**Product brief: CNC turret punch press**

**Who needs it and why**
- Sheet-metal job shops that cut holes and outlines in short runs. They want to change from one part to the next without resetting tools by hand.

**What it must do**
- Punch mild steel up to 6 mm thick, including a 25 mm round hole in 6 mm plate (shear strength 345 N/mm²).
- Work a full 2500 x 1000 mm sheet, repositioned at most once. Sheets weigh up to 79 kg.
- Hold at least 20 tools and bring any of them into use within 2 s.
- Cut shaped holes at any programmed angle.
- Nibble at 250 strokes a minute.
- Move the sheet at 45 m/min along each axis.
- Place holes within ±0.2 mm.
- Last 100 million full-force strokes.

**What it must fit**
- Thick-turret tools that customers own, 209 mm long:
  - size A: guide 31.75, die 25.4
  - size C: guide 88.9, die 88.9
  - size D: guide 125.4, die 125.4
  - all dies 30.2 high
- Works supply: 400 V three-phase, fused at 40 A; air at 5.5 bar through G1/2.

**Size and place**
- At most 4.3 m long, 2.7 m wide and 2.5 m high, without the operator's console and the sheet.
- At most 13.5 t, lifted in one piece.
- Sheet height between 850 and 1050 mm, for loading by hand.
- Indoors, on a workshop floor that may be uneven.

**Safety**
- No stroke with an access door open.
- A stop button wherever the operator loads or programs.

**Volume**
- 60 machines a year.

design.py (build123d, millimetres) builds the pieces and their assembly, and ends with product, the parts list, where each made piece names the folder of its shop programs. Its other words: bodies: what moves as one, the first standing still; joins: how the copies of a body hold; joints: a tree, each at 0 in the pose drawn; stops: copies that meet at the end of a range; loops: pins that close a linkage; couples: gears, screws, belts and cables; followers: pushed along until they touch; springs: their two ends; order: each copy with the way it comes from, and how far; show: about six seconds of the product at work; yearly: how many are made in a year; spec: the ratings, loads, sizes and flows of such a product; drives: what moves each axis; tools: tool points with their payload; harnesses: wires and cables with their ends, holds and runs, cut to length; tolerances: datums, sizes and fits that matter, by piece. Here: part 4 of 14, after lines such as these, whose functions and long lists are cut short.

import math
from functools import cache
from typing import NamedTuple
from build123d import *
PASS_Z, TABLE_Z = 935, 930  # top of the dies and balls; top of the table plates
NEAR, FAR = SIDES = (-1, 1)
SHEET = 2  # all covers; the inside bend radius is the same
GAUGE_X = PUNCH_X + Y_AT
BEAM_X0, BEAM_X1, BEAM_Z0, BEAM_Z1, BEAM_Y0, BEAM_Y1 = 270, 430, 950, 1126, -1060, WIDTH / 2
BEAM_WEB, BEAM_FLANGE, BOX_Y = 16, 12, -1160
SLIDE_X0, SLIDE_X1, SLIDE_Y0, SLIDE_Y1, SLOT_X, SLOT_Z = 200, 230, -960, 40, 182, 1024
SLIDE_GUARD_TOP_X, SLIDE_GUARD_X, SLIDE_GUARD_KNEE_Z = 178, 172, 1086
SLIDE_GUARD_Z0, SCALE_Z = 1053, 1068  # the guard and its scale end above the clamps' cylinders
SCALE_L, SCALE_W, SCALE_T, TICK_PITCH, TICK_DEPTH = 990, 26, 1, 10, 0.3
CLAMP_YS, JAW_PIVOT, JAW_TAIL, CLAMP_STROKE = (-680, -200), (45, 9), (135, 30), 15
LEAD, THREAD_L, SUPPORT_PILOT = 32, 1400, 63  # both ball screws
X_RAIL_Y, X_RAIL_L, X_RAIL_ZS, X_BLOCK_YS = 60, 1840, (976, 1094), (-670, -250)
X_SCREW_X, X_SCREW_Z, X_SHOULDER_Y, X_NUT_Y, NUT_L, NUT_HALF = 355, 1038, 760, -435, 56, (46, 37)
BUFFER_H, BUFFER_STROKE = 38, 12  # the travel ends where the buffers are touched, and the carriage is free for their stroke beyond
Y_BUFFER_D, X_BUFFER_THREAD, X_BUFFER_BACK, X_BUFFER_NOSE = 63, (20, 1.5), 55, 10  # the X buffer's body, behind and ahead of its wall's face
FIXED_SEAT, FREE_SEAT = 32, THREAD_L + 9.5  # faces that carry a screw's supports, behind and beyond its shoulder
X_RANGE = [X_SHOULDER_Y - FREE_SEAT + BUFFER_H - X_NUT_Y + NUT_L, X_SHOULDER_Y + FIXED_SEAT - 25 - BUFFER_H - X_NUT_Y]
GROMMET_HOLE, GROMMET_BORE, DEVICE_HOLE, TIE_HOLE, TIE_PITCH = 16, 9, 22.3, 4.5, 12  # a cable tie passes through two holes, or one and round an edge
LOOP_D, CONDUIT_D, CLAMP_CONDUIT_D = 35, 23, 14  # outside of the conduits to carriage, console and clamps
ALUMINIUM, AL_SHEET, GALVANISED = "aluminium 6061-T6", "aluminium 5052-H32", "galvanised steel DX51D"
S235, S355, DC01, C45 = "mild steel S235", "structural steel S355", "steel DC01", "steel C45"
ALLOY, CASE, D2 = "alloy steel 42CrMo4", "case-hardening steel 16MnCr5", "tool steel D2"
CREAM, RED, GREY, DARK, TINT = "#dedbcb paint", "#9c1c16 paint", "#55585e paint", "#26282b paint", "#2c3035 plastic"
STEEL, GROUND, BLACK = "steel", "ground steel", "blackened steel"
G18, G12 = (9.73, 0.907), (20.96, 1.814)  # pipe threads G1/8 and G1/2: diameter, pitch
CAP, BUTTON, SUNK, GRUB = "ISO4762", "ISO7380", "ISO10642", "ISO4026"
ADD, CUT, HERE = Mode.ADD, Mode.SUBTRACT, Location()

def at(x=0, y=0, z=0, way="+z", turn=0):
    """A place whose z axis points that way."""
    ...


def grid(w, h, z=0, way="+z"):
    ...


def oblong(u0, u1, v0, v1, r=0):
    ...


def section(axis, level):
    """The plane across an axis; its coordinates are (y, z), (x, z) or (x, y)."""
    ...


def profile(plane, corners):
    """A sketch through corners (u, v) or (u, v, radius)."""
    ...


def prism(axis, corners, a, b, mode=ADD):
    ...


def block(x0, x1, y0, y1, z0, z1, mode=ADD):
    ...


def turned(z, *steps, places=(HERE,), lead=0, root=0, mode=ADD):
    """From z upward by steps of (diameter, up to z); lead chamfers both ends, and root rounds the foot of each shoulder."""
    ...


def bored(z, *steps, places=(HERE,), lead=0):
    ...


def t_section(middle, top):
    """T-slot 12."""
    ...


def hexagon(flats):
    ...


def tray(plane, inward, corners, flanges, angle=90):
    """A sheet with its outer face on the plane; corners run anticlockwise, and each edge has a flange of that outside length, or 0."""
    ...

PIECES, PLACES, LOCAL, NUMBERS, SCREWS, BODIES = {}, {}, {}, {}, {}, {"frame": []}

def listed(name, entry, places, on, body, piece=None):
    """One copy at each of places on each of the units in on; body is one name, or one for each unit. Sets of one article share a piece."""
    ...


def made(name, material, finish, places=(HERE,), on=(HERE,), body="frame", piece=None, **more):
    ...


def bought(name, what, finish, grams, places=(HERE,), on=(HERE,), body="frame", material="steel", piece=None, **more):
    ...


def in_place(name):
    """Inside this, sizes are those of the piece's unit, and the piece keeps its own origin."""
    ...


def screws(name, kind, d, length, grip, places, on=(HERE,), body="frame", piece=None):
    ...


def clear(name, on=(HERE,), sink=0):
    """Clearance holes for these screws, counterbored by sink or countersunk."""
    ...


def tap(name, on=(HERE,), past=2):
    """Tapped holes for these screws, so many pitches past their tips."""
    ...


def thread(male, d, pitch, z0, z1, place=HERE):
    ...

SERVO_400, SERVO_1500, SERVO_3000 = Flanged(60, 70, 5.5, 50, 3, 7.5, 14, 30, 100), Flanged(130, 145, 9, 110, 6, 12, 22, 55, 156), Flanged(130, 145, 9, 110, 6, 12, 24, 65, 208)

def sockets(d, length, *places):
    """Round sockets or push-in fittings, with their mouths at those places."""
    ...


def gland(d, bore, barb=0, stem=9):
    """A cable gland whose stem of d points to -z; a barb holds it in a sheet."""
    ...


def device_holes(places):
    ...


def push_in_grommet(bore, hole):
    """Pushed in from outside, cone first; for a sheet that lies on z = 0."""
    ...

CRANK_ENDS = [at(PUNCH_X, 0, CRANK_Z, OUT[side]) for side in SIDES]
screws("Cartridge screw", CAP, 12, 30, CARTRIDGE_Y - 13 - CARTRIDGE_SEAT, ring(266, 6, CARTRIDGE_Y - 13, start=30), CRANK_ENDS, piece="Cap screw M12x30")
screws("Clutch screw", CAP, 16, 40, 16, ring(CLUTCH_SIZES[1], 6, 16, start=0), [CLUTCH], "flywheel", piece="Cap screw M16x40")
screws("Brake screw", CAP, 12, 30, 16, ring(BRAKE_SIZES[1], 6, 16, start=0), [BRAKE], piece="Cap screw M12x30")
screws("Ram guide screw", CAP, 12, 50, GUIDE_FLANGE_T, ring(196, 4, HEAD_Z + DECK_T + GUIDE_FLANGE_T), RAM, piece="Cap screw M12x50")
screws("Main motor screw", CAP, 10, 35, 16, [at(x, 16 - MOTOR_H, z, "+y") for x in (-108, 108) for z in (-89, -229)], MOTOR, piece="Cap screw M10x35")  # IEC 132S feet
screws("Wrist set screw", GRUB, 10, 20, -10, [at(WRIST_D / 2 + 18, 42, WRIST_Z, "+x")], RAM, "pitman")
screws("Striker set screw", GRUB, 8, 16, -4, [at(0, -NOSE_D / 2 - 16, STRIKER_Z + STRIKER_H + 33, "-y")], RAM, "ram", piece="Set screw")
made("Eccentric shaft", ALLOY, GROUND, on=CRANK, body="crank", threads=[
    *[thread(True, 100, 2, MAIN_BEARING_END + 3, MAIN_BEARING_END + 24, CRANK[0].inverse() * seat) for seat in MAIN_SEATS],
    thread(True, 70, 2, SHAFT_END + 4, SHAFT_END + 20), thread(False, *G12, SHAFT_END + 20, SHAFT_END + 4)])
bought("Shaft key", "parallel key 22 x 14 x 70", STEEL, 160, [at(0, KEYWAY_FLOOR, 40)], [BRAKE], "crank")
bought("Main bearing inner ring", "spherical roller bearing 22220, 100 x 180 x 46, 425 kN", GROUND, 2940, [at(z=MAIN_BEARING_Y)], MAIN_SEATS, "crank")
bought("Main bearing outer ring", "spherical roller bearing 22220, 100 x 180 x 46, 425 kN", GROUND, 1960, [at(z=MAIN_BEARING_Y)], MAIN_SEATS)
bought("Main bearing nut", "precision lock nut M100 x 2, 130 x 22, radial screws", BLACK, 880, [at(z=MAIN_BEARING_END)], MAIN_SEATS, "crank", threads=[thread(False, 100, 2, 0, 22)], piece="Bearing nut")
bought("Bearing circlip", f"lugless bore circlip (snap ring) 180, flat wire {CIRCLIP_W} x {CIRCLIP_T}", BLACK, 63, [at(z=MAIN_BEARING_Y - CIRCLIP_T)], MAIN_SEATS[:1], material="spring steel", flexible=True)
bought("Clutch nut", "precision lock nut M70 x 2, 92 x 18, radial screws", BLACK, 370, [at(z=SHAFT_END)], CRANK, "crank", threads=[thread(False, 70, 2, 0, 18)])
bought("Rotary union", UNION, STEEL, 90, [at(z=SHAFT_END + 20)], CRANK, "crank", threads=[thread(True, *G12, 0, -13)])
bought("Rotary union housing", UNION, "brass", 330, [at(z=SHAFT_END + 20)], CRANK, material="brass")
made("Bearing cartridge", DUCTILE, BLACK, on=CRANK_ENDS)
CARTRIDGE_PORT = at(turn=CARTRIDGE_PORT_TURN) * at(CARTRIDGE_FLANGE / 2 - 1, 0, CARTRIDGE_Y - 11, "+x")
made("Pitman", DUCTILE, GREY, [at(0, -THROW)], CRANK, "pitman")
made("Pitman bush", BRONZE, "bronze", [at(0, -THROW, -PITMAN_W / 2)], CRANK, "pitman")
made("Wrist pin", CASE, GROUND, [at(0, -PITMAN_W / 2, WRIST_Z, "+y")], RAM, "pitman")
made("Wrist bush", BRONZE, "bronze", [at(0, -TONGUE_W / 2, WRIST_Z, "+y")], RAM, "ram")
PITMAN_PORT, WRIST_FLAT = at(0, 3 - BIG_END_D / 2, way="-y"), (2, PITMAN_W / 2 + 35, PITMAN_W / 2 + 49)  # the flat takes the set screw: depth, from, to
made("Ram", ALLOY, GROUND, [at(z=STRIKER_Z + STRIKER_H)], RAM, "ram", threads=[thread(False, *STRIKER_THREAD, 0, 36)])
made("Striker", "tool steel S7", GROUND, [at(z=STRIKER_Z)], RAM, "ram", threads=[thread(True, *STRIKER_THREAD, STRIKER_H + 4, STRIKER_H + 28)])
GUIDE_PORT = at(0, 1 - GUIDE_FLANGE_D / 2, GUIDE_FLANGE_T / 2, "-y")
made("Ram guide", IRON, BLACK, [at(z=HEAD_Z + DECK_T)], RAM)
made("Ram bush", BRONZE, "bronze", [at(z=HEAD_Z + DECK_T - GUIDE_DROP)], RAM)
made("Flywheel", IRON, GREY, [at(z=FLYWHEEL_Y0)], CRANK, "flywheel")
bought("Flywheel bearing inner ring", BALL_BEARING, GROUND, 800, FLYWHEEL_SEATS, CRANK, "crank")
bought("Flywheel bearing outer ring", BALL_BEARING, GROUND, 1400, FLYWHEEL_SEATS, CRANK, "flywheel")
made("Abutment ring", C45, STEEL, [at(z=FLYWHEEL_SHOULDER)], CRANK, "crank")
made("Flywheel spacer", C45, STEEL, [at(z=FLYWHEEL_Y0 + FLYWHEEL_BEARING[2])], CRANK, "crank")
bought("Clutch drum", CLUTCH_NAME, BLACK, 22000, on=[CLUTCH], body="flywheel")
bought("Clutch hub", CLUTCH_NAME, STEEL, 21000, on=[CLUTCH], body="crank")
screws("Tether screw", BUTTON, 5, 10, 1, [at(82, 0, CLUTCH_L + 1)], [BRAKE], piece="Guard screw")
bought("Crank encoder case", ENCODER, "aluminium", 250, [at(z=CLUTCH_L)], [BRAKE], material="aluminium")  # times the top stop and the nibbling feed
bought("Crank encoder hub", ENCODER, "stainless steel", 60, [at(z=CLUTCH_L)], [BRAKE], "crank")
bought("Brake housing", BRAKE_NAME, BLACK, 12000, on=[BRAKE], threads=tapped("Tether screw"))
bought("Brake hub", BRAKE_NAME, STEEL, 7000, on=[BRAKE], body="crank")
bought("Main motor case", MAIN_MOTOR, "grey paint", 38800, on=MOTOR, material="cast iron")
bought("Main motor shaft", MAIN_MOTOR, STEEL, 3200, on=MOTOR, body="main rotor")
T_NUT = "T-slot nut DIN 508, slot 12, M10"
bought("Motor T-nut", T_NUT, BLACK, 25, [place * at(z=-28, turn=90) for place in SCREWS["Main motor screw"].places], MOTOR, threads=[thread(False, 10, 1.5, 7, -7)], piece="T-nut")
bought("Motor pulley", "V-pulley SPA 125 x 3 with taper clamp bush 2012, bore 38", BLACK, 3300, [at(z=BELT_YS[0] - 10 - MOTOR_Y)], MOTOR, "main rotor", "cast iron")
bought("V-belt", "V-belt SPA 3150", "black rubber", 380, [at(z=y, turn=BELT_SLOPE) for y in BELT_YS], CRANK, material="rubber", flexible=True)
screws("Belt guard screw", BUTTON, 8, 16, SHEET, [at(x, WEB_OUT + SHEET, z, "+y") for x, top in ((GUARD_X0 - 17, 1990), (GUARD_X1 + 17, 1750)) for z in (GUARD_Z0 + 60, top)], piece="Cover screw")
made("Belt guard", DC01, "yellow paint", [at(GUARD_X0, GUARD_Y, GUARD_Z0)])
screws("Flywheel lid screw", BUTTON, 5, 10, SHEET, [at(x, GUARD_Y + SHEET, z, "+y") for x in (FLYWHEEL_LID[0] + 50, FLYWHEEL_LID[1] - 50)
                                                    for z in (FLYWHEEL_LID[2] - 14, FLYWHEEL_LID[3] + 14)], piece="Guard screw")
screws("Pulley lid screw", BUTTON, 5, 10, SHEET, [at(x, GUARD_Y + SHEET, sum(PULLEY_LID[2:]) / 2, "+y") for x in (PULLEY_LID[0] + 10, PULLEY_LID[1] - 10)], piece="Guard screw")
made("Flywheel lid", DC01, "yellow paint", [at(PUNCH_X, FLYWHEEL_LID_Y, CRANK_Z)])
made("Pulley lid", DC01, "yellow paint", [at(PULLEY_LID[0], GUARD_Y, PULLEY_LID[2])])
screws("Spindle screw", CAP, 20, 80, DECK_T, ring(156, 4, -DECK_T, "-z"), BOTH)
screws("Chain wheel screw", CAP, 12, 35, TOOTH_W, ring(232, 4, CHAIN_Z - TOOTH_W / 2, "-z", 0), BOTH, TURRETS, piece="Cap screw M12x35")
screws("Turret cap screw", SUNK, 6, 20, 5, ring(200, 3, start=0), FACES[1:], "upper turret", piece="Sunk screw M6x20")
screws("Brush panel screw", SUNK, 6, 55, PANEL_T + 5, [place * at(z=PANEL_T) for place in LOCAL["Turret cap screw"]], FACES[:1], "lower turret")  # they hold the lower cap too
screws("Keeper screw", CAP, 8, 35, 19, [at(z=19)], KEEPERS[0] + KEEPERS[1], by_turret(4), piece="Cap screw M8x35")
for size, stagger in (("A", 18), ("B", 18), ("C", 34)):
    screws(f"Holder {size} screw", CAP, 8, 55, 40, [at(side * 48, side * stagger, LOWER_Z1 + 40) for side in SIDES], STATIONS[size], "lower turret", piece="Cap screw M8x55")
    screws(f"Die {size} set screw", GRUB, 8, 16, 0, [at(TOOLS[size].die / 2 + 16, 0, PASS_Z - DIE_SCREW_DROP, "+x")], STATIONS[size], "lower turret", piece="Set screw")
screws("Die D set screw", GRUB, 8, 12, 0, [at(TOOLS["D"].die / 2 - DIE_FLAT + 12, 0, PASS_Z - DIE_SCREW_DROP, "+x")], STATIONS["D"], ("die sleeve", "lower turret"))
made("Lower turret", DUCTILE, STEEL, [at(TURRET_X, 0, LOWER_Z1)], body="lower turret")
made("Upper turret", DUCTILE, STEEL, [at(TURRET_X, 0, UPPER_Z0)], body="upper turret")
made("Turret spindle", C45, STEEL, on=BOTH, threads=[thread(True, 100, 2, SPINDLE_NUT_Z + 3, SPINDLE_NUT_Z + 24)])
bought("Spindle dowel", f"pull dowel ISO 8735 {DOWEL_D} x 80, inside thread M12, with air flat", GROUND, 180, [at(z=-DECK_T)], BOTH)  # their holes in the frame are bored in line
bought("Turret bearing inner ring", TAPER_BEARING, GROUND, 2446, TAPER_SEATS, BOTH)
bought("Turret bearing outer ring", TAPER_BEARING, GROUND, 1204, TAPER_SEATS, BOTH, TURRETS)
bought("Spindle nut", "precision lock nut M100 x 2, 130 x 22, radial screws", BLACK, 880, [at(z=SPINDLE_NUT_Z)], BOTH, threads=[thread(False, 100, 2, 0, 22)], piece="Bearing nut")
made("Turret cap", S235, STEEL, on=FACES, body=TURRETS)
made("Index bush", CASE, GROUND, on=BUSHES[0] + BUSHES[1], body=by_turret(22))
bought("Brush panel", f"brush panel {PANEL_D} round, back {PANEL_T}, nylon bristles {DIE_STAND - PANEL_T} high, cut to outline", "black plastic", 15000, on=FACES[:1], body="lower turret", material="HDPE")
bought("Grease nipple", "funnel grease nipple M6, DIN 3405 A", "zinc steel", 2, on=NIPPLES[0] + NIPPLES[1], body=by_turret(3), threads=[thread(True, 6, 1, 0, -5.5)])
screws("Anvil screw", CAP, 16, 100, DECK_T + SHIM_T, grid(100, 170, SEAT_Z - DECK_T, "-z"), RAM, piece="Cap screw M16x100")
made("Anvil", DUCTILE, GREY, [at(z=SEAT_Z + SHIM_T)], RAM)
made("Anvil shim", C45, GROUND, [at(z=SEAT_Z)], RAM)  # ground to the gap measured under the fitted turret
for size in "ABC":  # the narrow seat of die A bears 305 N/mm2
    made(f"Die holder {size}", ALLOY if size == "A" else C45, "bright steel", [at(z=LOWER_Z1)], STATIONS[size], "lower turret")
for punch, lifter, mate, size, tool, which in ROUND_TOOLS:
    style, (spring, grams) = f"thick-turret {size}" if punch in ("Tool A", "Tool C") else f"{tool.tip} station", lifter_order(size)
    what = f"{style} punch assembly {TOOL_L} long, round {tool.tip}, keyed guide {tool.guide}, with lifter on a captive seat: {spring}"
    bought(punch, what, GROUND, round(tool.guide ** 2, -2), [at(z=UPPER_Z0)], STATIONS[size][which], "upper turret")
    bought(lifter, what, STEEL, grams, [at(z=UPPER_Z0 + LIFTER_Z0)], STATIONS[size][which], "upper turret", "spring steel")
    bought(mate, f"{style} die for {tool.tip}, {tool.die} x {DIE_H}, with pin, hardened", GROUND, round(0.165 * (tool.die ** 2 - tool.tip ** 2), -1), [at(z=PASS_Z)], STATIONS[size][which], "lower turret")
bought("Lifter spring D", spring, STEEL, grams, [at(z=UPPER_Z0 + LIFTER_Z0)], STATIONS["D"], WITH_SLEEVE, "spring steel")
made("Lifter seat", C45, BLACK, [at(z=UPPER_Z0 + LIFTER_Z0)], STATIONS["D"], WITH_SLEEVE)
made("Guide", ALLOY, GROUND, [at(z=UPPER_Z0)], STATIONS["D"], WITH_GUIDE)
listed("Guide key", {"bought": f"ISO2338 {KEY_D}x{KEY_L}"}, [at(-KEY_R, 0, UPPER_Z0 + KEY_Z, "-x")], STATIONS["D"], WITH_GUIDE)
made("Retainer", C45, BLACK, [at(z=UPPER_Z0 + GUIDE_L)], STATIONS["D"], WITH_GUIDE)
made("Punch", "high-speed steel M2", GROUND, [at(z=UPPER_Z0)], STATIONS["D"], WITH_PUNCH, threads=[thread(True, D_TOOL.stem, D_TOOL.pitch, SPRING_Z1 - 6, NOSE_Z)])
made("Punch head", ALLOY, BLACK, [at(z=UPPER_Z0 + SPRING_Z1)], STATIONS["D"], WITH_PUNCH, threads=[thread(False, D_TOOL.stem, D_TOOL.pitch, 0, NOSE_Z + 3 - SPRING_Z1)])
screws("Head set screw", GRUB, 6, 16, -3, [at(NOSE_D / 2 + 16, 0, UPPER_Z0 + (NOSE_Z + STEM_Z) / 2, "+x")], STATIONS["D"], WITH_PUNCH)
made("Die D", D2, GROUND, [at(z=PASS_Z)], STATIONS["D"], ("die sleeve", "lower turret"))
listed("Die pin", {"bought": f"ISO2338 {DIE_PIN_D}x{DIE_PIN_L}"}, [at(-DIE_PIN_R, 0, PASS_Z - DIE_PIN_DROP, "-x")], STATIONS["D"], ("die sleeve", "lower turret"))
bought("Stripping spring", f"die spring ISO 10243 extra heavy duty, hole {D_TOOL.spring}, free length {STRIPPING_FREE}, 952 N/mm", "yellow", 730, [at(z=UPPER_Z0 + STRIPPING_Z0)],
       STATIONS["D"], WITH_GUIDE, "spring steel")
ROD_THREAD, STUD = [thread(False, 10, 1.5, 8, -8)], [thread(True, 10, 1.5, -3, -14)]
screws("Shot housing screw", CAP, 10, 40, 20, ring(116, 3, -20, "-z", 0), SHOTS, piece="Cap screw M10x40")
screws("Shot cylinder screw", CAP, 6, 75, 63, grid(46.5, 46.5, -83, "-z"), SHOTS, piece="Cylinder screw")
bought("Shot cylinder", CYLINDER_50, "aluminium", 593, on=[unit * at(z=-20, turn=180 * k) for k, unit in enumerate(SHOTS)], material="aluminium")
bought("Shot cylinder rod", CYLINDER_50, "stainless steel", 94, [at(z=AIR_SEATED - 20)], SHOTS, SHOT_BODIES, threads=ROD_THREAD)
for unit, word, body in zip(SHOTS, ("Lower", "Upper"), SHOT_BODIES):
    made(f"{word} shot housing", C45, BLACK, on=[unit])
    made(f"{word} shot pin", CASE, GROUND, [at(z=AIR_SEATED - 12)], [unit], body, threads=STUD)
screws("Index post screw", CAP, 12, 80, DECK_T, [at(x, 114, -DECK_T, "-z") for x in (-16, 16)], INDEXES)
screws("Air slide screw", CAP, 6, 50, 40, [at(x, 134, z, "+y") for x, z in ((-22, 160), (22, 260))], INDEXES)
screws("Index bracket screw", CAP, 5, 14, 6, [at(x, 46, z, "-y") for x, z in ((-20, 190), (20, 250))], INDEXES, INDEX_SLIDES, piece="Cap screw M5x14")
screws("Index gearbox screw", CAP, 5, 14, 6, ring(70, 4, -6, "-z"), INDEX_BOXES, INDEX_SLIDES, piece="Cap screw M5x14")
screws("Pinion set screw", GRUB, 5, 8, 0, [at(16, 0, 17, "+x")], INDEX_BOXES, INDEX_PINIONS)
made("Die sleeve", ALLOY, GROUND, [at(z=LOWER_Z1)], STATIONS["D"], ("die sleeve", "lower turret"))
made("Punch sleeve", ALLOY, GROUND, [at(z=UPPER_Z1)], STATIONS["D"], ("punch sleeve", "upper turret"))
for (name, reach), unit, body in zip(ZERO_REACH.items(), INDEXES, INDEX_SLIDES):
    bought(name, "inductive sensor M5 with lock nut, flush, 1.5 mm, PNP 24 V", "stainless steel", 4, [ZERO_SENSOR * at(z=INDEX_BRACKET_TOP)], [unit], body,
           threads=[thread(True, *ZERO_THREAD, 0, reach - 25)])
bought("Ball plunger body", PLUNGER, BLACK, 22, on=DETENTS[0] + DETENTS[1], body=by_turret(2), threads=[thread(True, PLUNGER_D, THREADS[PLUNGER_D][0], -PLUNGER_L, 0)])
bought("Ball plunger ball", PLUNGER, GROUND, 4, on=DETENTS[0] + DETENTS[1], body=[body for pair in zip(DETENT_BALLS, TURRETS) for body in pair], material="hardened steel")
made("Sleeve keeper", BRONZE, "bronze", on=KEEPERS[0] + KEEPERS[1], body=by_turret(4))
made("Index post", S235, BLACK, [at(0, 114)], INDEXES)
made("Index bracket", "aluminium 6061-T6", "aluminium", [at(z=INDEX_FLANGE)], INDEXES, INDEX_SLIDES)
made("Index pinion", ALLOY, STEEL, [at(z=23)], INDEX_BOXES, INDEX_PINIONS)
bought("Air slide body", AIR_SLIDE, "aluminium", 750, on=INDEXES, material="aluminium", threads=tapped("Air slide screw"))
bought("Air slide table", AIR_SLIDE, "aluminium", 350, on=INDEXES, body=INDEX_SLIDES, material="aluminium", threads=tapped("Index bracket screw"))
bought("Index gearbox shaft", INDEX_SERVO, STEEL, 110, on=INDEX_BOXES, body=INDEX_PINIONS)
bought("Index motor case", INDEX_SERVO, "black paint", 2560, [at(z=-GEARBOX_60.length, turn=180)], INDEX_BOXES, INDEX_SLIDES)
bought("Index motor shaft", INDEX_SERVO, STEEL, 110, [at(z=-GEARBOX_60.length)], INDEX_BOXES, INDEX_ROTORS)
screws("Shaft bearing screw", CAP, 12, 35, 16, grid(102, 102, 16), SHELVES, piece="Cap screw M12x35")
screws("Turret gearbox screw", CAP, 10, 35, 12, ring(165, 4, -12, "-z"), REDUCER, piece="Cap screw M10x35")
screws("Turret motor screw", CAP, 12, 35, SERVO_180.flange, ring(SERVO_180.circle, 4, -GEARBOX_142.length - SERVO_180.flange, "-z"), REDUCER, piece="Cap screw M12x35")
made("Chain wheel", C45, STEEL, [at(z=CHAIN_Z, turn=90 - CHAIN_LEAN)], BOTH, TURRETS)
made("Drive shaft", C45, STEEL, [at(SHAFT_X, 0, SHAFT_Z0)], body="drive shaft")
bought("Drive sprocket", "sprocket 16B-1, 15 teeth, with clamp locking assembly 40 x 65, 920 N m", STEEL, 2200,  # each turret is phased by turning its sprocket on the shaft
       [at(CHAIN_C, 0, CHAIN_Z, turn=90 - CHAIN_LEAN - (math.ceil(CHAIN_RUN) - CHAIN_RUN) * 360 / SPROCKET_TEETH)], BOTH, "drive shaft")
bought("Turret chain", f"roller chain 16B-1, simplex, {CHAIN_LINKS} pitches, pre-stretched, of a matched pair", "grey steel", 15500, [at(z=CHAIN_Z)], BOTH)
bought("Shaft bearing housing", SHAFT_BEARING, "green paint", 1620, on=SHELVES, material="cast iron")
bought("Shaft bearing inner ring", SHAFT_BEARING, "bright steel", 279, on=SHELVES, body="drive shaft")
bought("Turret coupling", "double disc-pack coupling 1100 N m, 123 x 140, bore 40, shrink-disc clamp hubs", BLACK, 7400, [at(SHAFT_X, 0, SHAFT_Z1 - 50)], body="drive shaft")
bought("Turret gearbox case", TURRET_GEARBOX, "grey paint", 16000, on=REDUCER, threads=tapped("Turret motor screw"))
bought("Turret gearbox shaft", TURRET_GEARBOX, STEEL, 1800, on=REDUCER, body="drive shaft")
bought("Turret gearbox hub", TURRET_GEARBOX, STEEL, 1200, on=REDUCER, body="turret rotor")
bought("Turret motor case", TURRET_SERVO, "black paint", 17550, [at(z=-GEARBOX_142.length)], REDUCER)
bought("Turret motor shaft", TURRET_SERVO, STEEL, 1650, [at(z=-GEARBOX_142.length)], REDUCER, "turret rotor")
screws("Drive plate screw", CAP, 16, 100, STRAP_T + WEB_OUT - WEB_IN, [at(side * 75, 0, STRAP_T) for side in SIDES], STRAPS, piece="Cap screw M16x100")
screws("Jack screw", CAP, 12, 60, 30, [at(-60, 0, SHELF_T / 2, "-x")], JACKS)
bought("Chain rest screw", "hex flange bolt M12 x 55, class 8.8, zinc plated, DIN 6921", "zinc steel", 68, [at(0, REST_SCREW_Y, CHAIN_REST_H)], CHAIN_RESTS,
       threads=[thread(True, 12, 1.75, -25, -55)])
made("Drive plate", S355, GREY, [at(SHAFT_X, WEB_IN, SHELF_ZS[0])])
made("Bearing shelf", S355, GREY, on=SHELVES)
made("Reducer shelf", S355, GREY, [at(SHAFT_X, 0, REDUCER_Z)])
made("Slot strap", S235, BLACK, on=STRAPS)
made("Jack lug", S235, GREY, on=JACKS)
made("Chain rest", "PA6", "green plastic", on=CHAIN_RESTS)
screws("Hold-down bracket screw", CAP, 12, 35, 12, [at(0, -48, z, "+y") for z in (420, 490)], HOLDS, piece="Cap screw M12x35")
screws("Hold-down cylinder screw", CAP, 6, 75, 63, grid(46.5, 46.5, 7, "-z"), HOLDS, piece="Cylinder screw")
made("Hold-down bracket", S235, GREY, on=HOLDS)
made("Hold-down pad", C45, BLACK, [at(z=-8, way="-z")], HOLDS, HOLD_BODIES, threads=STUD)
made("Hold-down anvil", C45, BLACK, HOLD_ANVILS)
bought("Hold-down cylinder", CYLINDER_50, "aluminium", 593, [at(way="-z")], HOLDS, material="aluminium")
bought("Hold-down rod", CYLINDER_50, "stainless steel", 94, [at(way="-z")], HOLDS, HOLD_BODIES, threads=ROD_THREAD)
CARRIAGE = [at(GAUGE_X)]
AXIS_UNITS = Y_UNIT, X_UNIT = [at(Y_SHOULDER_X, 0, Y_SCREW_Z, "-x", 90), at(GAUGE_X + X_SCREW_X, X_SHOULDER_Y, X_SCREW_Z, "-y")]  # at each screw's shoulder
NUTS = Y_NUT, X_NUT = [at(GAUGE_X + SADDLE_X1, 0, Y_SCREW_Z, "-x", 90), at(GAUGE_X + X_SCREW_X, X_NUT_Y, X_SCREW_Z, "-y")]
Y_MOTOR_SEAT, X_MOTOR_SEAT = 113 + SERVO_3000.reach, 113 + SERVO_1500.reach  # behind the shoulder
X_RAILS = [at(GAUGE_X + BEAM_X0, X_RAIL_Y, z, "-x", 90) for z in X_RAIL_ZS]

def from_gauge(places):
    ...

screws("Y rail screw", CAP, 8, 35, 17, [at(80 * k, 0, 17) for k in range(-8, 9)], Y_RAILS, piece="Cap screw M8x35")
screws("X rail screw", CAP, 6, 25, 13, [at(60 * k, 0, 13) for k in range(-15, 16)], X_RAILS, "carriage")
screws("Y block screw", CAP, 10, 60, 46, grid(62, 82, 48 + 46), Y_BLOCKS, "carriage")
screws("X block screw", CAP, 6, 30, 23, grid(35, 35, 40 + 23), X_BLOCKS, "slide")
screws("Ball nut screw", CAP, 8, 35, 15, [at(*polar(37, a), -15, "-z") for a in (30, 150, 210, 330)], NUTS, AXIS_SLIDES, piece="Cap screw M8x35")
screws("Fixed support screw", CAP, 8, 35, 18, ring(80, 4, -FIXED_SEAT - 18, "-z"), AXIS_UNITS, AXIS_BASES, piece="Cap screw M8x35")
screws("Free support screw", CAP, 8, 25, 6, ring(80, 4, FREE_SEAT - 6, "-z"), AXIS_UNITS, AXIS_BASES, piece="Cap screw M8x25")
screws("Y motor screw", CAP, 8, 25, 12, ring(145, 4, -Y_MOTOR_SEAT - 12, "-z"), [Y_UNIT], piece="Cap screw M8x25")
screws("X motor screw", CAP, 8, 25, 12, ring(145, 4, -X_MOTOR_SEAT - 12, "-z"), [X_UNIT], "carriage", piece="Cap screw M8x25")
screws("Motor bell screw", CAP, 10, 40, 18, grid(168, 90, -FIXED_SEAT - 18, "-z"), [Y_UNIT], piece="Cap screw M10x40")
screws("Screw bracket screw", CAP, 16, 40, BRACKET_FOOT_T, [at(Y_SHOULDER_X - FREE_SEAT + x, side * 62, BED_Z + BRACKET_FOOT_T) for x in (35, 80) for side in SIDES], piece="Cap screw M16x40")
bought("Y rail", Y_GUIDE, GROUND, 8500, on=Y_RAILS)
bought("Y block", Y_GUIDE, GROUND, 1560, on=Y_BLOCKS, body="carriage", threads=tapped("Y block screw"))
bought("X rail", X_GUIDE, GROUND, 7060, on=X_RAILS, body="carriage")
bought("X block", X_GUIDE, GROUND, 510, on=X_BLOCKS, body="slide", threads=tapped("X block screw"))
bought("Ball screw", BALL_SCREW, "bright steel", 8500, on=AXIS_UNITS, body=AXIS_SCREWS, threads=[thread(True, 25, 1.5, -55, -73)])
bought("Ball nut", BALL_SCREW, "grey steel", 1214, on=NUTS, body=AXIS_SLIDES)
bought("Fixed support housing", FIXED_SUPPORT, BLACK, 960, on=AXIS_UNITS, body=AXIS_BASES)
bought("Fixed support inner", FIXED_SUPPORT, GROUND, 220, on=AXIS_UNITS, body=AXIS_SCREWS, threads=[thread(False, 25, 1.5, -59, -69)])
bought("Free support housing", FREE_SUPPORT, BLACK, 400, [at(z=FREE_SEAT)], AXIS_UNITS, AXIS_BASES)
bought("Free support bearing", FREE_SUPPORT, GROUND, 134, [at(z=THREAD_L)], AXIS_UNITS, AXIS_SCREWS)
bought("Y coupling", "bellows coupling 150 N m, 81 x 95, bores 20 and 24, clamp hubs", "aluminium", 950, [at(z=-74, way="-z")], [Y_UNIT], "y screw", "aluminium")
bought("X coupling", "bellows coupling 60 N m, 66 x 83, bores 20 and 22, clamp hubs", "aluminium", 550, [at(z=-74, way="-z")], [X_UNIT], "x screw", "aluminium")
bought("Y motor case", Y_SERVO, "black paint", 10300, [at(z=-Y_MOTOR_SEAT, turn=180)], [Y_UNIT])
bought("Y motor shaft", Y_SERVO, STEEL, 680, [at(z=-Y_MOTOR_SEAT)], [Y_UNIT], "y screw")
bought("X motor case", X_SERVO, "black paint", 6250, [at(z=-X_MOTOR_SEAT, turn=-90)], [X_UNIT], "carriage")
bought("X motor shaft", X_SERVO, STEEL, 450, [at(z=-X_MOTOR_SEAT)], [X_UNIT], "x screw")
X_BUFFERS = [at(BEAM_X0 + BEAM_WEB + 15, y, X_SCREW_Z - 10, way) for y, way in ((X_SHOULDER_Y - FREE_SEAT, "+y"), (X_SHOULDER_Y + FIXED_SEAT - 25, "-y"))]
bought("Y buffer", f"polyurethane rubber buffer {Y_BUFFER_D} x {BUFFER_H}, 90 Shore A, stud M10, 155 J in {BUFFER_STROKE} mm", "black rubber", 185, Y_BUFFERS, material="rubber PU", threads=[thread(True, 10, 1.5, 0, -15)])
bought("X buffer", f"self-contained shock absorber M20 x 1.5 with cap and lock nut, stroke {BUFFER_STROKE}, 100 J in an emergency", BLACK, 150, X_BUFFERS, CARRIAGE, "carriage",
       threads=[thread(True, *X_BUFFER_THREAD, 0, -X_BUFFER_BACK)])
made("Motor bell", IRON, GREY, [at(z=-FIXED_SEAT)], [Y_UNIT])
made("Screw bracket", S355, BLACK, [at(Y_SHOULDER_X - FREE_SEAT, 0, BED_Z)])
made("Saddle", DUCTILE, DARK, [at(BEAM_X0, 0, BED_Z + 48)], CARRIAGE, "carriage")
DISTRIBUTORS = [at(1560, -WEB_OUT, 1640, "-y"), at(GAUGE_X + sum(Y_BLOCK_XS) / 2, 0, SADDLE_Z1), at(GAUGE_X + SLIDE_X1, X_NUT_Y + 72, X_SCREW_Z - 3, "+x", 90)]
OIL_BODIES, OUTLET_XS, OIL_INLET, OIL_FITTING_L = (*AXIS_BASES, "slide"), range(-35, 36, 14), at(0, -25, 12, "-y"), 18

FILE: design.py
OIL_PORTS = [PLACES["Pitman"][0] * PITMAN_PORT, PLACES["Ram guide"][0] * GUIDE_PORT, *[end * CARTRIDGE_PORT for end in CRANK_ENDS]]
screws("Distributor screw", CAP, 6, 35, 24, [at(side * 42, 0, 24) for side in SIDES], DISTRIBUTORS, OIL_BODIES)
bought("Oil distributor", "metering oil distributor, 6 outlets for 4 mm tube, with blanking plug, 15 bar", "brass", 450, on=DISTRIBUTORS, body=OIL_BODIES, material="brass")
bought("Oil fitting", "compression fitting G1/8 for 4 mm tube, straight, 100 bar", "brass", 15, on=OIL_PORTS, body=("pitman", *3 * ["frame"]), material="brass", threads=[thread(True, *G18, 0, -8)])


def make_oil_distributor():
    with BuildPart() as p:
        prism("z", oblong(-50, 50, -15, 15, 2), 0, 24)
        turned(15, (10, 25), places=[at(x, 0, 12, "+y") for x in OUTLET_XS] + [at(z=12, way="-y")], lead=1)  # outlets and inlet
        clear("Distributor screw")
    return p.part


def make_oil_fitting():
    with BuildPart() as p:
        turned(-8, (G18[0], 0), (10, OIL_FITTING_L), lead=0.5)
        prism("z", hexagon(13), 0, 7)
        bored(-8, (3, 8), (4, OIL_FITTING_L))
    return p.part


# ---- Beam: a welded channel, open to the rear
BEAM_IN, DATUM_OUTLET = (BEAM_X0 + BEAM_WEB, BEAM_X1), at(340, -1100, BEAM_Z0, "-z")
# The conduit and the X motor's cables pass through the bottom flange, so the cover comes off with the lines in place.
BEAM_INLET, OIL_DROP, MOTOR_NOTCH = at(335, -1000, BEAM_Z0, "-z"), at(392, -815, BEAM_Z0, "-z"), oblong(BEAM_X1 - 28, BEAM_X1 + 10, 808, 898, 8)
GLAND_D, GLAND_PITCH, OIL_DROP_D = 40, 1.5, 10
MOTOR_TIES = [at(BEAM_X1 - 14, y, BEAM_Z0 + BEAM_FLANGE) for y in (570, 799)]
WEB_SLOT = oblong(X_NUT_Y - NUT_L + X_RANGE[0] - 3 * BUFFER_STROKE, X_NUT_Y + X_RANGE[1] + 2 * BUFFER_STROKE, X_SCREW_Z - 28, X_SCREW_Z + 28, 10)
CARRIAGE_VALVES = at(BEAM_IN[0], -860, X_SCREW_Z, "+x", 90)
LIMIT_BLOCK, LIMIT_BAR, LIMIT_PITCH, LIMIT_THREAD = at(BEAM_X0 - SHEET, BEAM_Y0 - 15, 1018, "-x"), 30, 36, (12, 1)
LIMIT_SENSOR = at(LIMIT_PITCH / 2, 0, LIMIT_BAR)  # the slide's back covers it before the buffer is reached
X_RAIL_SHOULDER, X_SHOULDER_H = (X_RAIL_Y - X_RAIL_L / 2, X_RAIL_Y + X_RAIL_L / 2, BEAM_Z0, X_RAIL_ZS[0] - 23 / 2), 3
WALL_YS = {"Beam free wall": (X_SHOULDER_Y - FREE_SEAT - 25, 25), "Beam fixed wall": (X_SHOULDER_Y + FIXED_SEAT - 25, 25), "Beam motor wall": (X_SHOULDER_Y + X_MOTOR_SEAT - 20, 20)}
# A drag chain rolls behind the ball screw, with the bottom flange and the cover for its trough
CARRIER_X, CARRIER_W, CARRIER_H, CARRIER_ROOM, CARRIER_R, CARRIER_PITCH = 416, 25, 23, (16, 18), 60, 20
CARRIER_Z, CARRIER_END_Y = BEAM_Z0 + BEAM_FLANGE + CARRIER_H / 2 + CARRIER_R, X_NUT_Y - 235
CARRIER_BEND_Y = CARRIER_END_Y - 4 * CARRIER_PITCH
CARRIER_FIXED_Y = CARRIER_BEND_Y + 31 * CARRIER_PITCH  # the bend moves half as far as the slide: 60 one way and 582 the other
CARRIER, CARRIER_LUG = at(CARRIER_X, CARRIER_BEND_Y, CARRIER_Z), at(X_SCREW_X + 34, X_NUT_Y - 20, X_SCREW_Z + NUT_HALF[1])
# A clamp grips the lines at each end; the moving one stands on a tow arm, well behind the last link.
CARRIER_CLAMPS = [at(CARRIER_X, CARRIER_FIXED_Y + 32, CARRIER_Z - CARRIER_R, "-y"), at(CARRIER_X, X_NUT_Y - 100, CARRIER_Z + CARRIER_R, "-y")]
CARRIER_GRIP, FREE_WALL_X1 = 12.2, CARRIER_X - 19
ARM_TIE_X, SLIDE_TIES = 291, ((-450, 988), (-565, 1072), (-790, 1072), (-885, 1102))  # in the nut housing's arm, and in the slide's pockets
X_OIL_TIES, X_OIL_DROP = ((-530, 974), (-350, 974), (-500, 1102)), (-425, 1080)
BEAM_DUCT_Y, BEAM_DUCT_L, BEAM_DUCT_H = -90, 1080, 25
CHECK_PORT, SWITCH_PORT, VALVE_SOCKET = at(-35, 6, 20, "-x", 90), at(35, -17, 17, "+x"), at(43, 14, 17, "+x")  # on the carriage's valves
VALVE_PORTS, CHECK_L, SWITCH_L, LIMIT_L = [at(11 * k - 27.5, -34, 17, "-y") for k in range(6)], 30, 40, 54  # two for the datum pin, and twin ports for the clamps
screws("Beam screw", CAP, 12, 35, BEAM_FLANGE, [at(x, side * y, BEAM_Z0 + BEAM_FLANGE) for side in SIDES for y in (615, 720) for x in (310, 391)], CARRIAGE, "carriage", piece="Cap screw M12x35")
screws("Free wall screw", SUNK, 8, 35, BEAM_WEB, [at(BEAM_X0, X_SHOULDER_Y - FREE_SEAT - 12.5, X_SCREW_Z + side * 30, "-x") for side in SIDES], CARRIAGE, "carriage", piece="Sunk screw M8x35")
screws("Beam cover screw", BUTTON, 5, 10, SHEET, [at(BEAM_X1 + SHEET, y, z, "+x") for y in (-1010, -50, 910) for z in (BEAM_Z0 + 6, BEAM_Z1 - 6)], CARRIAGE, "carriage", piece="Guard screw")
screws("End box screw", BUTTON, 5, 10, SHEET, [at(x, BEAM_Y0 + 9, z, way) for x in (310, 400) for z, way in ((BEAM_Z0 - SHEET, "-z"), (BEAM_Z1 + SHEET, "+z"))], CARRIAGE, "carriage", piece="Guard screw")
screws("Carriage valve screw", CAP, 6, 16, 4, [CARRIAGE_VALVES * at(side * 57, 0, 4) for side in SIDES], CARRIAGE, "carriage", piece="Wall unit screw")
screws("Limit block screw", BUTTON, 6, 12, SHEET, [LIMIT_BLOCK * at(-LIMIT_PITCH / 2, 0, -SHEET, "-z")], CARRIAGE, "carriage", piece="Panel screw")
screws("Drag chain screw", BUTTON, 4, 8, SHEET, [at(CARRIER_X, CARRIER_FIXED_Y + 12, BEAM_Z0 + BEAM_FLANGE + SHEET)], CARRIAGE, "carriage", piece="Trim screw")
screws("Chain end screw", BUTTON, 4, 8, SHEET, [CARRIER_LUG * at(0, side * 10, SHEET) for side in SIDES], CARRIAGE, "slide", piece="Trim screw")
DRAG_CHAIN = f"cable drag chain {CARRIER_ROOM[0]} x {CARRIER_ROOM[1]} inside, bend radius {CARRIER_R}, 890 long, with end brackets, tow arm and strain relief clamps"
bought("Drag chain", DRAG_CHAIN, "black plastic", 310, [CARRIER], CARRIAGE, "carriage", "PA6")
bought("Drag chain end", DRAG_CHAIN, "black plastic", 25, [CARRIER_LUG], CARRIAGE, "slide", "PA6")
bought("Beam duct", f"slotted PVC trunking 40 x {BEAM_DUCT_H} with lid, self-adhesive", "grey plastic", 230, [at(X_SCREW_X, BEAM_DUCT_Y, BEAM_Z0 + BEAM_FLANGE, turn=90)], CARRIAGE, "carriage", "PVC")
# If the supply fails, the check valve keeps the air in the clamps while the axes stop
bought("Check valve", "non-return valve G1/8 with push-in fitting 8, 10 bar", "nickel", 20, [CARRIAGE_VALVES * CHECK_PORT], CARRIAGE, "carriage", "brass", threads=[thread(True, *G18, 0, -7)])
bought("Clamp pressure switch", "pressure switch G1/8, two outputs that open under 4.5 bar, M12 socket, 24 V", "brass", 45, [CARRIAGE_VALVES * SWITCH_PORT], CARRIAGE, "carriage", "brass", threads=[thread(True, *G18, 0, -7)])
bought("X limit sensor", "inductive sensor M12, factor 1, 4 mm, PNP NC 24 V", "stainless steel", 30, [LIMIT_BLOCK * LIMIT_SENSOR], CARRIAGE, "carriage", "brass",
       threads=[thread(True, *LIMIT_THREAD, 0, -44)])
bought("Carriage valves", "valve island, 2 solenoid valves 5/2 with detent, push-in ports 4, M12 socket, 24 V 2 W", "aluminium", 450, [CARRIAGE_VALVES], CARRIAGE, "carriage", "aluminium",
       threads=[thread(False, *G18, 0, -8, place) for place in (CHECK_PORT, SWITCH_PORT)])
SMALL_GROMMET = f"push-in rubber grommet for a hole of {GROMMET_HOLE}, bore {GROMMET_BORE}"
bought("Hose grommet", SMALL_GROMMET, "black rubber", 2, [DATUM_OUTLET], CARRIAGE, "carriage", "rubber NBR")
bought("Conduit gland", f"conduit gland M{GLAND_D} x 1.5 with strain relief, for conduit {LOOP_D}", "nickel", 150, [BEAM_INLET], CARRIAGE, "carriage", "brass",
       threads=[thread(True, GLAND_D, GLAND_PITCH, 0, -9)])
made("Beam web", S355, RED, [at(BEAM_X0, 0, BEAM_Z0)], CARRIAGE, "carriage")
made("Beam bottom flange", S355, RED, [at(BEAM_IN[0], 0, BEAM_Z0)], CARRIAGE, "carriage")
made("Beam top flange", S355, RED, [at(BEAM_IN[0], 0, BEAM_Z1 - BEAM_FLANGE)], CARRIAGE, "carriage")
made("Beam end wall", S355, RED, [at(BEAM_IN[0], y, BEAM_Z0 + BEAM_FLANGE) for y in (BEAM_Y0, BEAM_Y1 - BEAM_FLANGE)], CARRIAGE, "carriage")
for name, (y, _) in WALL_YS.items():
    made(name, S355, RED, [at(X_SCREW_X, y, X_SCREW_Z)], CARRIAGE, "carriage")
made("Beam cover", DC01, RED, [at(BEAM_X1, 0, BEAM_Z0)], CARRIAGE, "carriage")
made("End box", DC01, RED, [at(BEAM_X0, BOX_Y, BEAM_Z0)], CARRIAGE, "carriage")
made("Limit block", S235, RED, [LIMIT_BLOCK], CARRIAGE, "carriage")

def make_beam_web():
    with BuildPart() as p, in_place("Beam web"):
        block(BEAM_X0, BEAM_IN[0], BEAM_Y0, BEAM_Y1, BEAM_Z0, BEAM_Z1)
        prism("x", WEB_SLOT, BEAM_X0, BEAM_IN[0], CUT)
        prism("x", oblong(*X_RAIL_SHOULDER), BEAM_X0 - X_SHOULDER_H, BEAM_X0)  # the lower rail is set against this
        tap("X rail screw", from_gauge(X_RAILS), past=4)  # rail bed 25
        tap("Carriage valve screw", past=4)
        clear("Free wall screw")
    return p.part


def make_beam_bottom_flange():
    with BuildPart() as p, in_place("Beam bottom flange"):
        block(*BEAM_IN, BEAM_Y0, BEAM_Y1, BEAM_Z0, BEAM_Z0 + BEAM_FLANGE)
        clear("Beam screw")
        tap("Drag chain screw", past=9)
        bored(-BEAM_FLANGE, (GLAND_D, 0), places=[BEAM_INLET])
        bored(-BEAM_FLANGE, (OIL_DROP_D, 0), places=[OIL_DROP])
        bored(-BEAM_FLANGE, (TIE_HOLE, 0), places=[place * at(side * TIE_PITCH / 2) for place in MOTOR_TIES for side in SIDES])
        prism("z", MOTOR_NOTCH, BEAM_Z0, BEAM_Z0 + BEAM_FLANGE, CUT)
        tap("Beam cover screw")
        tap("End box screw", past=5)
    return p.part


def make_beam_top_flange():
    with BuildPart() as p, in_place("Beam top flange"):
        block(*BEAM_IN, BEAM_Y0, BEAM_Y1, BEAM_Z1 - BEAM_FLANGE, BEAM_Z1)
        tap("Beam cover screw")
        tap("End box screw", past=5)
    return p.part


def beam_wall(y, t, bore, lead=0, way=oblong(BEAM_X1 - 14, BEAM_X1 + 8, X_SCREW_Z + 14, X_SCREW_Z + 40, 6), back=BEAM_X1):
    block(BEAM_IN[0], back, y, y + t, BEAM_Z0 + BEAM_FLANGE, BEAM_Z1 - BEAM_FLANGE)
    bored(0, (bore, t), places=[at(X_SCREW_X, y, X_SCREW_Z, "+y")], lead=lead)
    prism("y", way, y, y + t, CUT)  # for the cables


def make_beam_end_wall():
    with BuildPart() as p, in_place("Beam end wall"):
        beam_wall(BEAM_Y0, BEAM_FLANGE, 70)
    return p.part


def make_beam_free_wall():
    with BuildPart() as p, in_place("Beam free wall"):
        beam_wall(*WALL_YS["Beam free wall"], SUPPORT_PILOT, lead=0.5, back=FREE_WALL_X1,  # the drag chain passes behind it
                  way=oblong(X_SCREW_X - DUCT_W / 2, X_SCREW_X + DUCT_W / 2, BEAM_Z0, BEAM_Z0 + BEAM_FLANGE + BEAM_DUCT_H, 6))
        tap("Free support screw", from_gauge([X_UNIT]))
        tap("Free wall screw")
        bored(-X_BUFFER_BACK, (X_BUFFER_THREAD[0], 0), places=X_BUFFERS)
    return p.part


def make_beam_fixed_wall():
    with BuildPart() as p, in_place("Beam fixed wall"):
        beam_wall(*WALL_YS["Beam fixed wall"], SUPPORT_PILOT, way=oblong(BEAM_X1 - 26, BEAM_X1 + 8, BEAM_Z0, BEAM_Z0 + BEAM_FLANGE + 20, 6))
        tap("Fixed support screw", from_gauge([X_UNIT]), past=7)
        bored(-X_BUFFER_BACK, (X_BUFFER_THREAD[0], 0), places=X_BUFFERS)
    return p.part


def make_beam_motor_wall():
    with BuildPart() as p, in_place("Beam motor wall"):
        beam_wall(*WALL_YS["Beam motor wall"], SERVO_1500.spigot)  # servo 130 input
        tap("X motor screw", from_gauge([X_UNIT]), past=6)
    return p.part


def make_beam_cover():
    with BuildPart() as p, in_place("Beam cover"):
        block(BEAM_X1, BEAM_X1 + SHEET, BEAM_Y0 + 20, X_SHOULDER_Y + X_MOTOR_SEAT, BEAM_Z0, BEAM_Z1)
        clear("Beam cover screw")
    return p.part


def make_end_box():
    with BuildPart() as p, in_place("End box"):
        tray(section("y", BOX_Y), -1, oblong(BEAM_X0 - SHEET, BEAM_X1 + SHEET, BEAM_Z0 - SHEET, BEAM_Z1 + SHEET), [BEAM_Y0 + 18 - BOX_Y] * 4)
        clear("End box screw")
        tap("Box plate screw", from_gauge([BOX_PLATE]))
        device_holes(from_gauge([BOX_START, BOX_STOP, BOX_SELECTOR, BOX_PLUG]))
        bored(0, (GROMMET_HOLE, SHEET), places=[DATUM_OUTLET])
        bored(-LIMIT_BAR - SHEET, (LIMIT_THREAD[0] + 0.5, 0), places=[LIMIT_BLOCK * LIMIT_SENSOR])
        clear("Limit block screw")
    return p.part


def make_limit_block():
    with BuildPart() as p:
        block(-35, 35, -LIMIT_BAR / 2, LIMIT_BAR / 2, 0, LIMIT_BAR)
        bored(-LIMIT_BAR, (LIMIT_THREAD[0], 0), places=[LIMIT_SENSOR])  # sensor M12
        tap("Limit block screw", [LIMIT_BLOCK.inverse()])
    return p.part


def make_x_limit_sensor():
    with BuildPart() as p:
        turned(-LIMIT_L, (11, -44), (LIMIT_THREAD[0], 6), lead=0.5)
        prism("z", hexagon(17), 0, 4)  # its nut
    return p.part


def make_carriage_valves():
    with BuildPart() as p:  # one for both clamps, one for the datum pin
        prism("z", oblong(-65, 65, -28, 28, 5), 0, 4)
        block(-35, 35, -28, 28, 4, 30)
        with GridLocations(0, 21, 1, 2):
            block(-48, 48, -9, 9, 30, 68)
        sockets(9, 6, *VALVE_PORTS)
        sockets(12, 8, VALVE_SOCKET)
        bored(-9, (G18[0], 0), places=[CHECK_PORT, SWITCH_PORT])
        with in_place("Carriage valves"):
            clear("Carriage valve screw")
    return p.part


def make_check_valve():
    with BuildPart() as p:
        turned(-7, (G18[0], 0), (13.5, CHECK_L), lead=0.5)
        prism("z", hexagon(14), 0, 10)
        bored(-7, (5, 14), (8, CHECK_L))
    return p.part


def make_clamp_pressure_switch():
    with BuildPart() as p:
        turned(-7, (G18[0], 0), (18, 30), (12, SWITCH_L), lead=0.5)
        prism("z", hexagon(19), 0, 12)
    return p.part


def chain_clamp(place, reach):
    with Locations(place):
        block(-reach, CARRIER_W / 2, -CARRIER_H / 2, CARRIER_H / 2, -6, 6)
        bored(-6, (CARRIER_GRIP, 6), lead=1)


def make_drag_chain():
    low, high = CARRIER_FIXED_Y - CARRIER_BEND_Y, CARRIER_END_Y - CARRIER_BEND_Y
    windows = [at(0, y + CARRIER_PITCH / 2, side * CARRIER_R) for side, run in zip(SIDES, (low, high)) for y in range(0, run, CARRIER_PITCH)]
    windows += [Rot(10 + 20 * k, 0, 0) * at(z=CARRIER_R) for k in range(9)]
    with BuildPart() as p:
        for (w, h), mode in (((CARRIER_W, CARRIER_H), ADD), (CARRIER_ROOM, CUT)):
            add(revolve(profile(Plane.XZ, oblong(-w / 2, w / 2, CARRIER_R - h / 2, CARRIER_R + h / 2)), Axis.X, 180, mode=Mode.PRIVATE), mode=mode)
            for side, run in zip(SIDES, (low, high)):
                block(-w / 2, w / 2, 0, run, side * CARRIER_R - h / 2, side * CARRIER_R + h / 2, mode)
        with Locations(*windows):
            Box(CARRIER_ROOM[0] - 1, CARRIER_PITCH / 2, CARRIER_H + 2, mode=CUT)
        sole = -CARRIER_R - CARRIER_H / 2
        block(-CARRIER_W / 2, CARRIER_W / 2, low, low + 2 * CARRIER_PITCH, sole, sole + SHEET)  # fixed end bracket
        with in_place("Drag chain"):
            chain_clamp(CARRIER_CLAMPS[0], CARRIER_W / 2)
            clear("Drag chain screw")
    return p.part

def make_drag_chain_end():
    x, y, z = LOCAL["Drag chain end"][0].position
    cheek, top = CARRIER_X - CARRIER_W / 2 - 0.1 - x, CARRIER_Z + CARRIER_R + CARRIER_H / 2 - z
    with BuildPart() as p:
        block(-8, cheek, -18, 18, 0, SHEET)
        block(cheek - 4, cheek, CARRIER_END_Y - 23 - y, 18, 0, 8)
        block(cheek - 4, cheek, CARRIER_END_Y - 23 - y, CARRIER_CLAMPS[1].position.Y + 6 - y, 0, top)
        with in_place("Drag chain end"):
            chain_clamp(CARRIER_CLAMPS[1], CARRIER_W / 2 + 1)
            clear("Chain end screw")
    return p.part


def make_beam_duct():
    return duct(BEAM_DUCT_L, BEAM_DUCT_H)


def make_conduit_gland():
    return gland(GLAND_D, LOOP_D)


def make_hose_grommet():
    return push_in_grommet(GROMMET_BORE, GROMMET_HOLE)


# ---- X slide and sheet clamps. Each clamp grips at the pass line, and swings up in its holder to ride over dies and anvils.
CLAMPS = [at(GAUGE_X, y, PASS_Z) for y in CLAMP_YS]
CLAMP_BODIES, JAWS, CLAMP_RODS = [(f"near {word}", f"far {word}") for word in ("clamp", "jaw", "clamp rod")]
CLAMP_HALF, CLAMP_END_X, CLAMP_DECK, DECK_FRONT, CHEEK_Z = 35, 168, 55, 102, 17
CLAMP_SOLE, LIP_BEVEL = [(-16, -1.7), (-10, -3), (24, -3), (44, 1), (CLAMP_END_X, 1)], 7  # the lip's underside is feathered in front and at both sides
CLAMP_GAP, CLAMP_WINDOW = 18, (30, 150, 43)  # the room for the jaw: half its width; from x, to x, up to z
CLAMP_PIVOT, PIVOT_HOLE, CLAMP_BACK_X, CLAMP_BACK_H, FLOAT = (159, 10), 10.03, SLOT_X - 10, 104, 2.8
EAR_X, EAR_H, EAR_IN, EAR_OUT = 33, 42, CLAMP_HALF + 0.05, 45
FLOAT_SLOT = oblong(JAW_PIVOT[0] - 6, JAW_PIVOT[0] + 6, JAW_PIVOT[1] - 4, JAW_PIVOT[1] + 4 + FLOAT, 3.2)  # the jaw's pin lies in it
EYE_PIN_Z = CLAMP_DECK - 9 - JAW_TAIL[1]
# The toothed face lies flat on 2 mm sheet; thinner sheet is held by the first tooth, thicker by the last.
JAW_OUTLINE = [(-12, 0), (-4, 0.3), (1, 2.5, 10), (32, 2.5, 10), (38, 1), (50, 1), (100, 11), (124, 22, 10), (JAW_TAIL[0] + 9, 22, 3), (JAW_TAIL[0] + 9, 38, 3),
               (120, 38), (96, CHEEK_Z, 10), (30, CHEEK_Z), (-12, 7)]
JAW_FORK, JAW_TEETH, TOOTH_DEPTH = oblong(JAW_TAIL[0] - 18, JAW_TAIL[0] + 26, -6.2, 6.2, 6), (-10.4, -7.9, -5.4), 1.2
SLIDE_Z0, SLIDE_Z1, SLIDE_MID, FITTING_THREAD = BEAM_Z0 + 2, BEAM_Z1 + 3, (SLIDE_Y0 + SLIDE_Y1) / 2, (20, 1.5)
SLIDE_POCKETS = [oblong(SLIDE_Y0 + 15, SLIDE_Y1 - 15, low, high, 10) for low, high in ((SLIDE_Z0 - 20, SLOT_Z - 22), (SLOT_Z + 38, SLIDE_Z1 - 10))]
SLIDE_SLOT = [(SLOT_X - depth, z) for z, depth in t_section(SLOT_Z, 0)]
SLIDE_OUTLETS, ELBOW = [at(SLIDE_X0, y, z, "-x") for y, z in ((-900, 1075), (-930, 1103))], at(z=13, way="+y")
GUARD_WINDOW, GUARD_TIES = oblong(-885, -790, 7, 38, 5), [[(-780, 12)], [(-780, 31), (-540, 31), (-310, 31)]]  # in the guard's slope
GUARD_SLOPE = Plane((SLIDE_GUARD_X, 0, SLIDE_GUARD_KNEE_Z), x_dir=(0, 1, 0), z_dir=(SLIDE_Z1 + SHEET - SLIDE_GUARD_KNEE_Z, 0, SLIDE_GUARD_X - SLIDE_GUARD_TOP_X)).location
CLAMP_CYLINDER = "compact air cylinder 50 x 15, inside thread M10, push-in fittings 4, reed switch with M8 socket"
TICKS = [(TICK_PITCH * k, 16 if k % 10 == 0 else 12 if k % 5 == 0 else 7) for k in range(-48, 49)]  # place and length
screws("Nut housing screw", CAP, 8, 55, 30, [at(SLIDE_X0, X_NUT_Y - NUT_L / 2 + side * 15, X_SCREW_Z + 12, "-x") for side in SIDES], CARRIAGE, "slide", piece="Cap screw M8x55")
screws("Clamp screw", CAP, 10, 25, 15, [at(CLAMP_BACK_X, side * 47, SLOT_Z - PASS_Z, "-x") for side in SIDES], CLAMPS, "slide")
screws("Clamp cylinder screw", CAP, 6, 65, 53, [at(JAW_TAIL[0]) * place for place in grid(46.5, 46.5, CLAMP_DECK + 53)], CLAMPS, CLAMP_BODIES)
screws("Slide guard screw", BUTTON, 5, 10, SHEET, [at((SLIDE_X0 + SLIDE_X1) / 2, SLIDE_MID + 330 * k, SLIDE_Z1 + SHEET) for k in (-1, 0, 1)], CARRIAGE, "slide", piece="Guard screw")
made("X slide", ALUMINIUM, RED, [at(SLIDE_X1, SLIDE_Y0, BEAM_Z0)], CARRIAGE, "slide")
made("Slide guard", DC01, RED, [at(SLIDE_X1, SLIDE_MID, SLIDE_Z1)], CARRIAGE, "slide")
made("Clamp scale", AL_SHEET, "aluminium", [at(SLIDE_GUARD_X, SLIDE_MID, SCALE_Z, "-x", -90)], CARRIAGE, "slide")
made("Nut housing", S235, BLACK, on=[X_NUT], body="slide")
made("Clamp holder", ALLOY, BLACK, on=CLAMPS, body="slide")
made("Clamp body", ALLOY, BLACK, on=CLAMPS, body=CLAMP_BODIES)
made("Clamp jaw", ALLOY, BLACK, on=CLAMPS, body=JAWS)
made("Clamp eye", C45, BLACK, [at(JAW_TAIL[0], 0, CLAMP_DECK - 9, "-z")], CLAMPS, CLAMP_RODS, threads=STUD)
listed("Clamp pivot", {"bought": f"ISO2338 10x{2 * EAR_OUT}"}, [at(CLAMP_PIVOT[0], -EAR_OUT, CLAMP_PIVOT[1], "+y")], CLAMPS, CLAMP_BODIES)
listed("Jaw pin", {"bought": f"ISO2338 8x{2 * EAR_OUT}"}, [at(JAW_PIVOT[0], -EAR_OUT, JAW_PIVOT[1], "+y")], CLAMPS, CLAMP_BODIES)
listed("Eye pin", {"bought": "ISO2338 6x35"}, [at(JAW_TAIL[0], -17.5, JAW_TAIL[1], "+y")], CLAMPS, CLAMP_RODS)
bought("Clamp T-nut", T_NUT, BLACK, 25, [at(SLOT_X + 12, side * 47, SLOT_Z - PASS_Z, "-x") for side in SIDES], CLAMPS, "slide", threads=[thread(False, 10, 1.5, 7, -7)], piece="T-nut")
bought("Conduit fitting", f"swivel elbow fitting M20 x 1.5 for flexible conduit {CLAMP_CONDUIT_D}", "grey plastic", 15, SLIDE_OUTLETS, CARRIAGE, "slide", "PA6", threads=[thread(True, *FITTING_THREAD, 0, -13)])
bought("Clamp cylinder", CLAMP_CYLINDER, DARK, 520, [at(JAW_TAIL[0], 0, CLAMP_DECK, "-z", 180)], CLAMPS, CLAMP_BODIES, "aluminium")
bought("Clamp rod", CLAMP_CYLINDER, "stainless steel", 80, [at(JAW_TAIL[0], 0, CLAMP_DECK - 1, "-z")], CLAMPS, CLAMP_RODS, threads=ROD_THREAD)
